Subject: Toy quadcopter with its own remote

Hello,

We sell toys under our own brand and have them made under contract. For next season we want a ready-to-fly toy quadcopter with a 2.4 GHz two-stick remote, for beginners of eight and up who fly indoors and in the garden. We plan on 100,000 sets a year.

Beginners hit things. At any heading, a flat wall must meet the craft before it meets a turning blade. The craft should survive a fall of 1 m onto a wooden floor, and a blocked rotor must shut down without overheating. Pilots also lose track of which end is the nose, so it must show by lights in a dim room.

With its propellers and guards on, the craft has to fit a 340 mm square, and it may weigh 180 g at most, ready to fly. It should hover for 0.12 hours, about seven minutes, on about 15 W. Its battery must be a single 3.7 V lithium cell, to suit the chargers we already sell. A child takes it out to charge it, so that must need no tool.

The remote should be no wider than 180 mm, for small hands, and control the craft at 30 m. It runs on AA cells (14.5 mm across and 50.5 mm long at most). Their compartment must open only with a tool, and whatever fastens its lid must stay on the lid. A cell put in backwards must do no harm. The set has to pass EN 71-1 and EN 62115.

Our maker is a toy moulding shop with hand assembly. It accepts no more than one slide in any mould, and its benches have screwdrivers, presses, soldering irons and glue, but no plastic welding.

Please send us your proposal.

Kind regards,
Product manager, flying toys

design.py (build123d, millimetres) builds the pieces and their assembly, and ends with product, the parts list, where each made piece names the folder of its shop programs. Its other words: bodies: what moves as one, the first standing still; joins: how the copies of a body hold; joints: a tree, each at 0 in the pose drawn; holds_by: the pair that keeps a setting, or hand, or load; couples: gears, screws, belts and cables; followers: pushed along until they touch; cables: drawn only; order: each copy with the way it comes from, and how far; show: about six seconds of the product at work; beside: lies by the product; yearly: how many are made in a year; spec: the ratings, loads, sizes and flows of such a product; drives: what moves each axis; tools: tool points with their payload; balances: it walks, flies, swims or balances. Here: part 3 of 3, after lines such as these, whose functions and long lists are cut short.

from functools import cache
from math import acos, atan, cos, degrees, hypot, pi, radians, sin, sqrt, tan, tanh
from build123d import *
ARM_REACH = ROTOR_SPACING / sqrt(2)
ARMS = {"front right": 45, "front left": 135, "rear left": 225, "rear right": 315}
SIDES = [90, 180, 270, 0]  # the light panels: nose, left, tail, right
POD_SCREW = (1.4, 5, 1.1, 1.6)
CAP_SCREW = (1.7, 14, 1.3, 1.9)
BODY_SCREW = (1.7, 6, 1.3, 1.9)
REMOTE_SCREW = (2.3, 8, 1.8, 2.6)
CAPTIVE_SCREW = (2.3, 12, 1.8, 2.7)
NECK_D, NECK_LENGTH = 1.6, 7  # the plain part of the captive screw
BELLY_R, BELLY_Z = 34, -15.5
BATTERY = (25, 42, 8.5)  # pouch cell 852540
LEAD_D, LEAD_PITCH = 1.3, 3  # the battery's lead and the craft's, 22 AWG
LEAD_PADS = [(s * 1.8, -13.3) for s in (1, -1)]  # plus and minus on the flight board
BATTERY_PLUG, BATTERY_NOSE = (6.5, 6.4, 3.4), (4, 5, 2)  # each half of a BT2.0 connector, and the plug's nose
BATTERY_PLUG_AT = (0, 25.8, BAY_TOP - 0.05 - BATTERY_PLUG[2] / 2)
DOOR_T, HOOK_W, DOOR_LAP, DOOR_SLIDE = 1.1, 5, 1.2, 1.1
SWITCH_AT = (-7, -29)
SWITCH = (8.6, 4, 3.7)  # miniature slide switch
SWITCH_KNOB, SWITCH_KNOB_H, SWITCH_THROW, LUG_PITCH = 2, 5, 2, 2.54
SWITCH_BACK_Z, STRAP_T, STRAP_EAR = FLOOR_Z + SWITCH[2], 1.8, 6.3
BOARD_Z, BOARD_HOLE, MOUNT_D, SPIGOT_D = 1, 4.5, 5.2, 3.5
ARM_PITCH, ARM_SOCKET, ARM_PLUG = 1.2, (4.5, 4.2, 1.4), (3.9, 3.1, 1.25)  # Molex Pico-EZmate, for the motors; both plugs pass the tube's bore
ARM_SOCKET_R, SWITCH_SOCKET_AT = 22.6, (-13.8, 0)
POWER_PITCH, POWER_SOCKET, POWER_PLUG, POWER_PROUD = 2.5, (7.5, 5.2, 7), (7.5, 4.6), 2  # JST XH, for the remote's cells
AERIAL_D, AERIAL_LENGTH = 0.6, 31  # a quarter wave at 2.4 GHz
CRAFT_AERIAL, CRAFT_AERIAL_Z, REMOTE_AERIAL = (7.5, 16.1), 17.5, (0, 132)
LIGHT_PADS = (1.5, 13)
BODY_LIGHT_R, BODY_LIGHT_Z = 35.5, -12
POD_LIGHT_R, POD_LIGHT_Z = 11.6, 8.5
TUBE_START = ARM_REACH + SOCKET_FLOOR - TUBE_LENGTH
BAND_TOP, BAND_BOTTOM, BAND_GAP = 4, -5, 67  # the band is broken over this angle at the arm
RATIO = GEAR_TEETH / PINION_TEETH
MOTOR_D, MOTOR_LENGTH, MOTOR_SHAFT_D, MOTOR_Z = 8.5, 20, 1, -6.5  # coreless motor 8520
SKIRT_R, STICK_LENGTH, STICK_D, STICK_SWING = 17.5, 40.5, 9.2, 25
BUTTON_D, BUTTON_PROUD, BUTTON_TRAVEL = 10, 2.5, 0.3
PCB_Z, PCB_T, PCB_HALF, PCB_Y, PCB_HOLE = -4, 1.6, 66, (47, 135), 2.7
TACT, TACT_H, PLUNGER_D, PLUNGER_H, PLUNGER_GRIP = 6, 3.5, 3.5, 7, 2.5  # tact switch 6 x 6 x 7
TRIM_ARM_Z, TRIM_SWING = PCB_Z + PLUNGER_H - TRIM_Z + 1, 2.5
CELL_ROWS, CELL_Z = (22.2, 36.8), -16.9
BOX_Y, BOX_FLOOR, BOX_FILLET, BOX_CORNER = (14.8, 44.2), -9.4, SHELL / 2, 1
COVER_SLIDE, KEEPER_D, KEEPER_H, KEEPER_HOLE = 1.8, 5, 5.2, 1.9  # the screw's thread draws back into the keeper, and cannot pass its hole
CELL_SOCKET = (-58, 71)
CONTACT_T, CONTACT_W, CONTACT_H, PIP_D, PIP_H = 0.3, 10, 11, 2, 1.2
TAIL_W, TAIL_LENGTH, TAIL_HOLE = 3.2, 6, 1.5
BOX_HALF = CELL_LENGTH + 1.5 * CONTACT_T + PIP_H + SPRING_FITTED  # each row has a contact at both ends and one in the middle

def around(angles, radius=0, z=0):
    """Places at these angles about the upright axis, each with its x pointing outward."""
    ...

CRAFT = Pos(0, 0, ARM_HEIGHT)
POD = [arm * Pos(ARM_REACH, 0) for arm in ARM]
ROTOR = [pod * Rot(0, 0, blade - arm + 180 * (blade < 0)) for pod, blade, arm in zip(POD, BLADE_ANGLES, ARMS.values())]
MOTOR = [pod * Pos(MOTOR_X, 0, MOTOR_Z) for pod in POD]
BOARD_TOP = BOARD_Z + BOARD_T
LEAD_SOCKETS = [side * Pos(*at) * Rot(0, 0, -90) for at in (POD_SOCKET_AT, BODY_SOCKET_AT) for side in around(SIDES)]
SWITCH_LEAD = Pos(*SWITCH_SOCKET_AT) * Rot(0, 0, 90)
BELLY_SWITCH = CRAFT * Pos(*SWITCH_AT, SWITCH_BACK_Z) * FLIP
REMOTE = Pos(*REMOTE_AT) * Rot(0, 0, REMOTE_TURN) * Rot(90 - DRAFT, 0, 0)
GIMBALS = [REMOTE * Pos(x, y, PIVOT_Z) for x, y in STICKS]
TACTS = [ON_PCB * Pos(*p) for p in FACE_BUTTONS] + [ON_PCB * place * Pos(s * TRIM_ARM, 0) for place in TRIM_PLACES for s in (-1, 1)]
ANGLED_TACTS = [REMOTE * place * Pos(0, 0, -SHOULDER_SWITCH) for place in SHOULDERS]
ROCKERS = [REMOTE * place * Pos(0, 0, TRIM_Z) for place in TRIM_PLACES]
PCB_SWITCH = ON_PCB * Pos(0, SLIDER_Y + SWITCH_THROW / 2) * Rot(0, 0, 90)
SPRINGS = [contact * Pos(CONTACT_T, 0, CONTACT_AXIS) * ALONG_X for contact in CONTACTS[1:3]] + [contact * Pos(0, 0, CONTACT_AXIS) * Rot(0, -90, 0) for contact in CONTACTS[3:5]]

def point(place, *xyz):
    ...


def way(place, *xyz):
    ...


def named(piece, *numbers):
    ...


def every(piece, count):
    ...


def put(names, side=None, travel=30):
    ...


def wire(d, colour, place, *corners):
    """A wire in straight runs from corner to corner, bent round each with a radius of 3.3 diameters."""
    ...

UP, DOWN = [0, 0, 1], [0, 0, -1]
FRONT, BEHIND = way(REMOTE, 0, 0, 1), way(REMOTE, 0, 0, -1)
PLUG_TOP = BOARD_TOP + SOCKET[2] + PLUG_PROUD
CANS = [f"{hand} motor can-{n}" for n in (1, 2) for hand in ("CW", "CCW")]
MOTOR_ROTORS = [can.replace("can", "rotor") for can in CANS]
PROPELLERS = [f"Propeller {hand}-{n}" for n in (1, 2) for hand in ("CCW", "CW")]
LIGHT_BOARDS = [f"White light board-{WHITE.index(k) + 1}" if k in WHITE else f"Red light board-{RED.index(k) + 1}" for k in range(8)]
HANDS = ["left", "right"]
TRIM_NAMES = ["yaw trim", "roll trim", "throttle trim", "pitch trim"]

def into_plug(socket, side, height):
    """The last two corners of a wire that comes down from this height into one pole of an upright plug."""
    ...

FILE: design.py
def arm_wires(k):
    """The motor's pair and the light's pair of one arm, each from the pod through the tube to its own plug."""
    tube_end, mouth, flat_z = TUBE_START - ARM_REACH, ARM_SOCKET_R + ARM_SOCKET[0] / 2 - ARM_REACH, BOARD_TOP + 0.9
    top, pad_z, socket = MOTOR_Z + MOTOR_LENGTH, POD_LIGHT_Z - LIGHT_PADS[1], POD[k].inverse() * CRAFT * LEAD_SOCKETS[k]
    for s, motor_colour, light_colour in ((1, ("red", "white")[k % 2], "yellow"), (-1, ("blue", "black")[k % 2], "green")):
        yield wire(0.7, motor_colour, POD[k], (-11.8, s * 0.8, top), (-11.8, s * 0.8, top + 2.5), (-16.9, s * 0.8, top + 2.5), (-16.9, s * 0.8, 1), (tube_end + 0.3, s * 0.8, 1),
                   (mouth + 1.5, s * ARM_PITCH / 2, flat_z), (mouth, s * ARM_PITCH / 2, flat_z))
        yield wire(0.55, light_colour, POD[k], (POD_LIGHT_R, s * LIGHT_PADS[0], pad_z), (9.5, s * LIGHT_PADS[0], pad_z), (3, s * 7, 0), (-4.5, s * 7, 0), (-4.5, s * 7, 10.4),
                   (-11.5, s * 6.3, 10.4), (-16, s * 1.8, 10.4), (-16, s * 1.8, 0), (tube_end - 1.9, s * 1.7, 0), (tube_end - 1.9, s * 1.7, PLUG_TOP + 3 + s * 0.4),
                   *into_plug(socket, -s, PLUG_TOP + 3 + s * 0.4))


def body_wires():
    pad_z, lane_z = BODY_LIGHT_Z + LIGHT_PADS[1], BATTERY_PLUG_AT[2]
    for s, light_colour, power_colour, pad in zip((1, -1), ("yellow", "green"), ("red", "black"), LEAD_PADS):
        for side, socket in zip(around(SIDES), LEAD_SOCKETS[4:]):
            yield wire(0.55, light_colour, CRAFT * side, (BODY_LIGHT_R, s * LIGHT_PADS[0], pad_z), (BODY_LIGHT_R - 4, s * LIGHT_PADS[0], pad_z), (BODY_LIGHT_R - 4, s * LIGHT_PADS[0], PLUG_TOP + 3),
                       *into_plug(side.inverse() * socket, -s, PLUG_TOP + 3))
        # From the switch's middle lug, and the one toward which the knob slides for on, to the outer poles of its plug
        lug = (SWITCH_AT[0] + (s > 0) * LUG_PITCH, SWITCH_AT[1])
        yield wire(0.55, "orange", CRAFT, (*lug, SWITCH_BACK_Z + 2.5), (*lug, PLUG_TOP + 5 + s * 0.4), *into_plug(SWITCH_LEAD, 2 * s, PLUG_TOP + 5 + s * 0.4))
        # The craft's lead and the battery's lie over the battery; with the battery out, their connector hangs 35 mm clear of the belly
        lane, y, end = BATTERY[0] / 2 - 0.8 - s * 0.7, BATTERY_PLUG_AT[1] - s * LEAD_PITCH / 2, BATTERY_PLUG[0]
        yield wire(LEAD_D, power_colour, CRAFT, (*pad, BOARD_Z), (*pad, lane_z), (-lane, 8, lane_z), (-lane, y, lane_z), (-end, y, lane_z))
        yield wire(LEAD_D, power_colour, CRAFT, (lane, 2 - BATTERY[1] / 2, lane_z), (lane, y, lane_z), (end, y, lane_z))


def remote_wires():
    tail, z, plug_z = BOX_HALF - CONTACT_T, BOX_FLOOR + TAIL_LENGTH - TAIL_W / 2, PCB_Z - PCB_T - POWER_SOCKET[2] - POWER_PROUD
    for s, y, colour in ((1, CELL_ROWS[0], "red"), (-1, CELL_ROWS[1], "black")):
        lane, x = s * 1.2 - 50, CELL_SOCKET[0] + s * POWER_PITCH / 2
        yield wire(1, colour, REMOTE, (-tail, y, z), (lane, y, z), (lane, 42, z - 1.7), (lane, 52, z - 1.7), (x, 62, plug_z - 4.5), (x, CELL_SOCKET[1], plug_z - 4.5), (x, CELL_SOCKET[1], plug_z))
    yield wire(1, "blue", REMOTE, (tail, CELL_ROWS[0], z), (tail - 5, CELL_ROWS[0], z), (tail - 5, CELL_ROWS[1], z), (tail, CELL_ROWS[1], z))
    yield wire(AERIAL_D, "white", REMOTE, (*REMOTE_AERIAL, PCB_Z), (*REMOTE_AERIAL, 0), (REMOTE_AERIAL[0], REMOTE_AERIAL[1] + AERIAL_LENGTH + PCB_Z, 0))


def arm_steps(k):
    n, (lock, *guard, hub) = k + 1, named("Pod screw", *range(4 * k + 1, 4 * k + 5))
    return [
        {"group": f"motor {n}", "steps": [put([CANS[k], MOTOR_ROTORS[k]]), put(f"Pinion-{n}", DOWN, 8)]},
        {"group": f"shaft {n}", "steps": [put(f"Rotor shaft-{n}"), put(f"Main gear-{n}", DOWN, 8)]},
        {"group": f"bottom {n}", "steps": [put(f"Pod bottom-{n}"), put(f"Foot-{n}", DOWN, 8)]},
        {"group": f"arm {n}", "steps": [
            put(f"Pod frame-{n}"), put(f"Bush-{2 * n - 1}", UP, 8), put(f"Bush-{2 * n}", DOWN, 8), put(f"Arm tube-{n}", way(POD[k], -1, 0, 0), 15), put(LIGHT_BOARDS[k], DOWN, 20),
            put(f"@motor {n}", UP), put(lock, DOWN, 15), put(f"@shaft {n}", DOWN, 40), put(f"Pod ring-{n}", DOWN, 20), put(f"@bottom {n}", DOWN, 25),
            put(f"Guard-{n}", UP, 20), put(guard, UP, 20), put(f"Pod cap-{n}", UP, 20), put(named("Cap screw", 2 * n - 1, 2 * n), UP, 25),
            put(PROPELLERS[k], UP, 20), put(hub, way(ROTOR[k], 1, 0, 0), 8)]},
    ]


def craft_steps():
    return [
        *(step for k in range(4) for step in arm_steps(k)),
        {"group": "flight board", "steps": [put("Flight board-1"), put(every("Arm socket", 4) + every("Lead socket", 8) + ["Switch socket-1"], UP, 10), put("Craft aerial-1", UP, 10), put(every("Damper", 4), UP, 10)]},
        {"group": "connector", "steps": [put("Battery socket-1"), put("Battery plug-1", [1, 0, 0], 8)]},
        put("Bowl-1"), put(every("Leg", 4), DOWN, 12), put(["Craft switch-1", "Craft switch knob-1"], UP),
        put("Switch strap-1", UP, 20), put(named("Pod screw", 17, 18), UP, 20), put(LIGHT_BOARDS[4:], UP, 20),
        *(put(f"@arm {n}", UP, 20) for n in range(1, 5)), put(every("Tube clamp", 4), UP, 15), put(every("Body screw", 8), UP, 15),
        put("@flight board", UP, 20), put(every("Board screw", 4), UP, 15),
        put(every("Arm plug", 4) + every("Lead plug", 8) + ["Switch plug-1"], UP, 10), put(every("Light panel", 4), UP, 20), put("Dome-1", UP, 20), put(named("Body screw", 9, 10, 11, 12), DOWN, 25),
        put("@connector", DOWN, 20), put("Battery-1", DOWN, 15), {"put": ["Battery door-1"], "path": [[DOOR_SLIDE + 0.05, 0, 0], [0, 0, -10]]},
    ]


def remote_steps():
    board = [put("Remote board-1"), put("Power socket-1", BEHIND, 10), put(["Remote switch-1", "Remote switch knob-1"], FRONT, 10), put("Power slider-1", FRONT, 10)]
    board += [put([f"Tact switch-{n}", f"Tact plunger-{n}"], FRONT, 10) for n in range(1, 11)] + [put(every("Face button", 2), FRONT, 10)]
    for n, place in enumerate(ANGLED_TACTS, 1):
        board += [put([f"Angled switch-{n}", f"Angled plunger-{n}"], FRONT, 10), put(f"Shoulder button-{n}", way(place, 0, 0, 1), 10),
                  put([f"Gimbal-{n}", f"Gimbal yoke-{n}", f"Gimbal lever-{n}"], FRONT, 10), put(f"Stick-{n}", FRONT, 15)]
    return [
        {"group": "remote board", "steps": board},
        *({"group": f"minus contact {n}", "steps": [put(f"Cell contact-{n + 1}"), put(f"Cell spring-{n}", way(place, 0, 0, 1), 5)]} for n, place in enumerate(SPRINGS, 1)),
        {"group": "rear shell", "steps": [put("Rear shell-1"), put(named("Cell contact", 1, 6), BEHIND), *(put(f"@minus contact {n}", BEHIND) for n in range(1, 5))]},
        {"group": "remote", "steps": [
            put("Front shell-1"), put("Lamp lens-1", BEHIND), put(every("Trim rocker", 4), BEHIND), put("Antenna-1", BEHIND, 15), put("@remote board", BEHIND, 55),
            put(every("Remote screw", 6), BEHIND, 15), put("Power plug-1", BEHIND, 12), put("@rear shell", BEHIND, 25), put(named("Remote screw", *range(7, 13)), BEHIND, 35),
            *(put(cell, BEHIND, 20) for cell in every("Cell", 4)),
            {"put": ["Cell cover-1"], "path": [way(REMOTE, 0, COVER_SLIDE, 0), way(REMOTE, 0, 0, -10)]}, put("Cover screw-1", BEHIND, 15)]},
        put("@remote", UP, 30),
    ]


def made(name, material, finish, **more):
    return {name: {"folder": name.lower().replace(" ", "_"), "material": material, "finish": finish, **more}}


def bought(what, **parts):
    """The pieces of one bought part, each with its finish and its grams."""
    return {name.replace("_", " "): {"bought": what, "finish": finish, "grams": grams} for name, (finish, grams) in parts.items()}


def special_screw(what, size, neck, grams):
    d, length, *_ = size
    thread = {"male": True, "d": d, "pitch": -round(0.45 * d, 2), "from": [0, 0, -neck], "to": [0, 0, -length]}
    return {"bought": f"{what} {d} x {length}", "finish": "zinc steel", "grams": grams, "threads": [thread]}


BLACK, MILKY, SHELL_WHITE, BUTTON_RED = "#2b2c30 plastic", "#dcdff2 plastic", "#f6f5f1 plastic", "#ee3a2c plastic"
BUTTONS = [(f"{hand} {kind.lower()} button", f"{kind} button-{n}", f"{switch} plunger-{n}", f"{switch} switch-{n}", places[n - 1])
           for kind, switch, places in (("Face", "Tact", TACTS), ("Shoulder", "Angled", ANGLED_TACTS)) for n, hand in enumerate(HANDS, 1)]
TRIM_KEYS = [(f"{name} {end}", 3 + 2 * k + j, k + 1) for k, name in enumerate(TRIM_NAMES) for j, end in enumerate(("down", "up"))]


def spin(turns):
    """Diagonal rotors turn the same way, neighbours against each other."""
    return {f"{name} rotor": 360 * turns * (-1) ** k for k, name in enumerate(ARMS)}


product = {
    "name": "Saucer toy quadcopter with remote",
    "yearly": 100000,
    "pieces": {
        **made("Bowl", "ABS", BLACK), **made("Dome", "ABS", BLACK), **made("Light panel", "PS", MILKY), **made("Battery door", "ABS", BLACK),
        **made("Leg", "PP", "black plastic"), **made("Arm tube", "aluminium 6061-T6", "aluminium"), **made("Tube clamp", "ABS", BLACK), **made("Switch strap", "ABS", BLACK),
        **made("Pod frame", "ABS", BLACK), **made("Pod cap", "ABS", BLACK), **made("Pod ring", "PS", MILKY), **made("Pod bottom", "ABS", BLACK),
        **made("Foot", "TPE", "black rubber"), **made("Guard", "PP", BLACK), **made("Propeller CCW", "PP", BLACK), **made("Propeller CW", "PP", BLACK),
        **made("Pinion", "acetal (POM)", "white plastic"), **made("Main gear", "acetal (POM)", "white plastic"), **made("Rotor shaft", "stainless steel 304", "stainless steel"),
        **made("Flight board", "FR4", "green plastic"), **made("White light board", "FR4", "white plastic"), **made("Red light board", "FR4", "white plastic"),
        **made("Front shell", "ABS", SHELL_WHITE), **made("Rear shell", "ABS", SHELL_WHITE), **made("Cell cover", "ABS", SHELL_WHITE), **made("Antenna", "ABS", SHELL_WHITE),
        **made("Lamp lens", "PS", "#6e1c30 plastic"), **made("Stick", "ABS", BUTTON_RED), **made("Face button", "ABS", BUTTON_RED), **made("Shoulder button", "ABS", BUTTON_RED),
        **made("Trim rocker", "ABS", BUTTON_RED), **made("Power slider", "ABS", BUTTON_RED), **made("Remote board", "FR4", "green plastic"),
        **made("Cell contact", "steel DC01", "nickel"), **made("Cell spring", "spring steel", "nickel"),
        **bought("coreless motor 8520, 3.7 V, 53,000 rpm free, 0.35 ohm, clockwise", CW_motor_can=("steel", 4.2), CW_motor_rotor=("copper", 0.7)),
        **bought("coreless motor 8520, 3.7 V, 53,000 rpm free, 0.35 ohm, anticlockwise", CCW_motor_can=("steel", 4.2), CCW_motor_rotor=("copper", 0.7)),
        **bought("oil-filled sintered flanged bush 2.5 x 5 x 3", Bush=("steel", 0.3)),
        "Damper": {"bought": "silicone damping grommet 3.5 x 6 x 3.3", "material": "silicone", "finish": "white rubber", "grams": 0.05},
        "Craft aerial": {"bought": f"aerial, tinned solid copper wire {AERIAL_D} x {AERIAL_LENGTH}", "material": "copper", "finish": "tin", "grams": 0.08},
        **bought("lithium polymer battery 852540, 3.7 V 750 mAh 25C, with protection board and thermistor", Battery=("aluminium", 18)),
        **bought("board socket Pico-EZmate 1.2 mm, 2 pins, 3 A", Arm_socket=("black plastic", 0.04)), **bought("crimp plug Pico-EZmate 1.2 mm, 2 pins, 3 A", Arm_plug=("black plastic", 0.03)),
        **bought("board socket JST SH 1 mm, 2 pins, 1 A", Lead_socket=("white plastic", 0.06)), **bought("crimp plug JST SH 1 mm, 2 pins, 1 A", Lead_plug=("white plastic", 0.04)),
        **bought("board socket JST SH 1 mm, 3 pins, 1 A", Switch_socket=("white plastic", 0.08)), **bought("crimp plug JST SH 1 mm, 3 pins, 1 A", Switch_plug=("white plastic", 0.05)),
        **bought("in-line battery socket BT2.0, 9 A steady, 15 A peak", Battery_socket=("white plastic", 0.3)), **bought("in-line battery plug BT2.0, 9 A steady, 15 A peak", Battery_plug=("white plastic", 0.3)),
        **bought("board socket JST XH 2.5 mm, 2 pins, 3 A", Power_socket=("white plastic", 0.3)), **bought("crimp plug JST XH 2.5 mm, 2 pins, 3 A", Power_plug=("white plastic", 0.25)),
        **bought("miniature slide switch 8.6 x 4 with solder lugs, 0.5 A", Craft_switch=("steel", 0.25), Craft_switch_knob=("black plastic", 0.05)),
        **bought("miniature slide switch 8.6 x 4 for boards, 0.5 A", Remote_switch=("steel", 0.25), Remote_switch_knob=("black plastic", 0.05)),
        **bought("thumb-stick gimbal with two 10k potentiometers and centring springs", Gimbal=("steel", 4.5), Gimbal_yoke=("white plastic", 0.4), Gimbal_lever=("black plastic", 0.3)),
        **bought("tact switch 6 x 6 x 7, 2.6 N, with return spring", Tact_switch=("black plastic", 0.2), Tact_plunger=("black plastic", 0.07)),
        **bought("right-angle tact switch 6 x 6 x 7, 1.6 N, with return spring", Angled_switch=("black plastic", 0.4), Angled_plunger=("black plastic", 0.07)),
        "Cell": {"bought": "CELL AA", "grams": 23},
        **{name: {"bought": f"TAPPING {d}x{length}"} for name, (d, length, *_) in (("Pod screw", POD_SCREW), ("Cap screw", CAP_SCREW), ("Body screw", BODY_SCREW), ("Remote screw", REMOTE_SCREW))},
        "Board screw": special_screw("washer-head tapping screw", BODY_SCREW, 0, 0.16),
        "Cover screw": special_screw("captive tapping screw with a plain neck", CAPTIVE_SCREW, NECK_LENGTH, 0.4),
    },

    "bodies": {
        "housings": [],
        **{f"{name} rotor": [PROPELLERS[k], f"Rotor shaft-{k + 1}", f"Main gear-{k + 1}", f"Pod screw-{4 * k + 4}"] for k, name in enumerate(ARMS)},
        **{f"{name} motor": [MOTOR_ROTORS[k], f"Pinion-{k + 1}"] for k, name in enumerate(ARMS)},
        "craft switch": ["Craft switch knob-1"],
        "remote switch": ["Remote switch knob-1", "Power slider-1"],
        **{f"{hand} yoke": [f"Gimbal yoke-{n}"] for n, hand in enumerate(HANDS, 1)},
        **{f"{hand} stick": [f"Gimbal lever-{n}", f"Stick-{n}"] for n, hand in enumerate(HANDS, 1)},
        **{name: [cap, plunger] for name, cap, plunger, *_ in BUTTONS},
        **{name: [f"Trim rocker-{n}"] for n, name in enumerate(TRIM_NAMES, 1)},
        **{name: [f"Tact plunger-{n}"] for name, n, _ in TRIM_KEYS},
    },
    # Pressed: pinion. Pressed on a knurl: main gear. Pressed and pinned by a screw: tube. Pressed and trapped: bush, motor, button, slider, stick.
    "joins": [
        *(join for k, n in enumerate(range(1, 5)) for join in (
            [f"Leg-{n}", "Bowl-1", "snap"], [f"Arm tube-{n}", f"Pod frame-{n}", "press"],
            [f"Bush-{2 * n - 1}", f"Pod frame-{n}", "press"], [f"Bush-{2 * n}", f"Pod frame-{n}", "press"], [CANS[k], f"Pod frame-{n}", "press"],
            [f"Pinion-{n}", MOTOR_ROTORS[k], "press"], [f"Main gear-{n}", f"Rotor shaft-{n}", "press"],
            [f"Foot-{n}", f"Pod bottom-{n}", "press"], [LIGHT_BOARDS[k], f"Pod frame-{n}", "glue"], [LIGHT_BOARDS[k + 4], "Bowl-1", "glue"],
            [f"Arm socket-{n}", "Flight board-1", "solder"], [f"Arm plug-{n}", f"Arm socket-{n}", "press"])),
        *(join for n in range(1, 9) for join in ([f"Lead socket-{n}", "Flight board-1", "solder"], [f"Lead plug-{n}", f"Lead socket-{n}", "press"])),
        ["Switch socket-1", "Flight board-1", "solder"], ["Switch plug-1", "Switch socket-1", "press"],
        ["Battery plug-1", "Battery socket-1", "press"], ["Battery door-1", "Bowl-1", "snap"], ["Craft aerial-1", "Flight board-1", "solder"],
        *([f"Cell spring-{n}", f"Cell contact-{n + 1}", "solder"] for n in range(1, 5)),
        *([part, "Remote board-1", "solder"] for part in ["Power socket-1", "Remote switch-1", *every("Gimbal", 2), *every("Tact switch", 10), *every("Angled switch", 2)]),
        ["Power plug-1", "Power socket-1", "press"], ["Power slider-1", "Remote switch knob-1", "press"], ["Lamp lens-1", "Front shell-1", "glue"],
        *([f"Stick-{n}", f"Gimbal lever-{n}", "press"] for n in (1, 2)),
        *([cap, plunger, "press"] for _, cap, plunger, *_ in BUTTONS),
    ],
    # A trim rocker is pressed by hand until its switch bottoms, and that switch's spring brings it back; its range leaves out the play of its pins
    "joints": [
        *({"name": f"{name} rotor", "type": "hinge", "on": "housings", "moves": f"{name} rotor", "at": point(POD[k], 0, 0, BAND_TOP), "axis": UP} for k, name in enumerate(ARMS)),
        *({"name": f"{name} motor", "type": "hinge", "on": "housings", "moves": f"{name} motor", "at": point(MOTOR[k], 0, 0, 1), "axis": UP} for k, name in enumerate(ARMS)),
        *({"name": f"{name.lower()} switch", "type": "slide", "on": "housings", "moves": f"{name.lower()} switch", "at": point(place, 0, 0, SWITCH[2]), "axis": way(place, 1, 0, 0),
           "range": [0, SWITCH_THROW], "holds_by": [f"{name} switch-1", f"{name} switch knob-1"]} for name, place in (("Craft", BELLY_SWITCH), ("Remote", PCB_SWITCH))),
        *({"name": name, "type": "hinge", "on": "housings", "moves": f"{HANDS[k]} yoke", "at": point(GIMBALS[k], 0, 0, 0), "axis": way(REMOTE, -1, 0, 0),
           "range": [-STICK_SWING, STICK_SWING], "holds_by": [f"Gimbal-{k + 1}", f"Gimbal yoke-{k + 1}"]} for k, name in enumerate(("throttle", "pitch"))),
        *({"name": name, "type": "hinge", "on": f"{HANDS[k]} yoke", "moves": f"{HANDS[k]} stick", "at": point(GIMBALS[k], 0, 0, 0), "axis": way(REMOTE, 0, 1, 0),
           "range": [-STICK_SWING, STICK_SWING], "holds_by": [f"Gimbal yoke-{k + 1}", f"Gimbal lever-{k + 1}"]} for k, name in enumerate(("yaw", "roll"))),
        *({"name": name, "type": "slide", "on": "housings", "moves": name, "at": point(place, 0, 0, TACT_H), "axis": way(place, 0, 0, -1), "range": [0, BUTTON_TRAVEL],
           "holds_by": [switch, plunger]} for name, _, plunger, switch, place in BUTTONS),
        *({"name": name, "type": "hinge", "on": "housings", "moves": name, "at": point(place, 0, 0, 0), "axis": way(place, 0, 1, 0), "range": [-TRIM_SWING, TRIM_SWING],
           "holds_by": "hand"} for name, place in zip(TRIM_NAMES, ROCKERS)),
        *({"name": name, "type": "slide", "on": "housings", "moves": name, "at": point(TACTS[n - 1], 0, 0, TACT_H), "axis": BEHIND, "range": [0, BUTTON_TRAVEL]} for name, n, _ in TRIM_KEYS),
    ],
    "couples": [{"follows": f"{name} motor", "drive": f"{name} rotor", "ratio": -RATIO, "between": [f"Pinion-{n}", f"Main gear-{n}"]} for n, name in enumerate(ARMS, 1)],
    "followers": [{"joint": name, "between": [f"Tact plunger-{n}", f"Trim rocker-{rocker}"], "toward": -1} for name, n, rocker in TRIM_KEYS],
    # Each motor gives 0.66 mN m for each ampere over 0.15 A, through 6.2 to 1 with a tenth lost: 8.6 mN m at the rotor at the controller's limit of 2.5 A.
    # The rotors carry 155 g at 4,950 rpm, 4.5 mN m and 1.4 A. A full cell turns them at 6,300 rpm, 7.2 mN m and 2.1 A, for 1.6 times that weight.
    "drives": [{"joint": f"{name} rotor", "by": [CANS[k], MOTOR_ROTORS[k]], "rated": 0.0045, "peak": 0.0085, "speed": 6300 * 6, "brake": False} for k, name in enumerate(ARMS)],
    # The toy has no tool and no rated payload; this is what it can lift to spare under its belly
    "tools": [{"on": "Bowl-1", "at": point(CRAFT, 0, 0, BELLY_Z), "payload_kg": 0.01}],
    "balances": True,
    "beside": ["Rear shell-1"],
    # Craft
    #   Battery rail: 3.7 V (4.2 V full), 4.1 A hovering, 8.7 A at full throttle and 10.2 A for half a second at most, from the battery's protection board
    #     through its lead, the BT2.0 connector (9 A, 15 A peak) and the craft's lead (both 22 AWG) to J1.
    #   Switched rail: 3.7 V, 40 mA, through the belly switch (J14, the only plug with three poles). Without it the gates are pulled down, and so drives and lights are cut.
    #   Logic rail: 3.0 V, 40 mA, from the regulator U5, for the controller U1, the radio U2 with its aerial wire, the inertial sensor U3, the barometer U4
    #     and the current amplifiers U6 to U9.
    #   Motors: 2.1 A each at full throttle, from Q1 to Q4 (5.7 A) with flyback diodes, through J2 to J5 (3 A) and the motor's pair (28 AWG) in each tube.
    #     A blocked motor would draw 8 A. So each driver has a shunt of 20 milliohms, whose amplifier gives 1 V an ampere to its own input of U1;
    #     this cuts the duty to hold 2.5 A, and stops all four motors when one stays at that limit for half a second.
    #   Lights: eight, 20 mA each on a full cell, from Q5; the pods' through J6 to J9 and the light's pair in each tube, the body's through J10 to J13.
    #   There are no brakes or encoders.
    # Remote
    #   Cell rail: 6 V, 95 mA at most, from four AA cells in series through the contacts, the power plug, a diode, the fuse F1 and the slide switch.
    #   Logic rail: 3.0 V from its regulator, for the controller, radio, gimbals, keys, lamps and buzzer, all on its board. The aerial wire runs up inside the antenna.
    "cables": [*(w for k in range(4) for w in arm_wires(k)), *body_wires(), *remote_wires()],
    # Motors and lights come with their plugs, which are drawn through the empty cage and the tube before the motor goes in; the order lists pieces only
    "order": craft_steps() + remote_steps(),
    "show": [
        {"move": {"craft switch": SWITCH_THROW, "remote switch": SWITCH_THROW}, "seconds": 0.5},
        {"light": True, "seconds": 0.3},
        {"move": {"throttle": STICK_SWING, **spin(2)}, "seconds": 1.2},
        {"move": {"throttle": 0, "roll": STICK_SWING, "roll trim": TRIM_SWING, **spin(6)}, "seconds": 1.4, "steady": True},
        {"move": {"yaw": -STICK_SWING, "roll": 0, "pitch": STICK_SWING, "roll trim": 0, "right shoulder button": BUTTON_TRAVEL, **spin(10)}, "seconds": 1.4, "steady": True},
        {"move": {"yaw": 0, "pitch": 0, "right shoulder button": 0, **spin(12)}, "seconds": 1.2},
    ],
    "spec": {"grams": 410, "volts": 3.7, "watts": 15, "run_hours": 0.12},
}
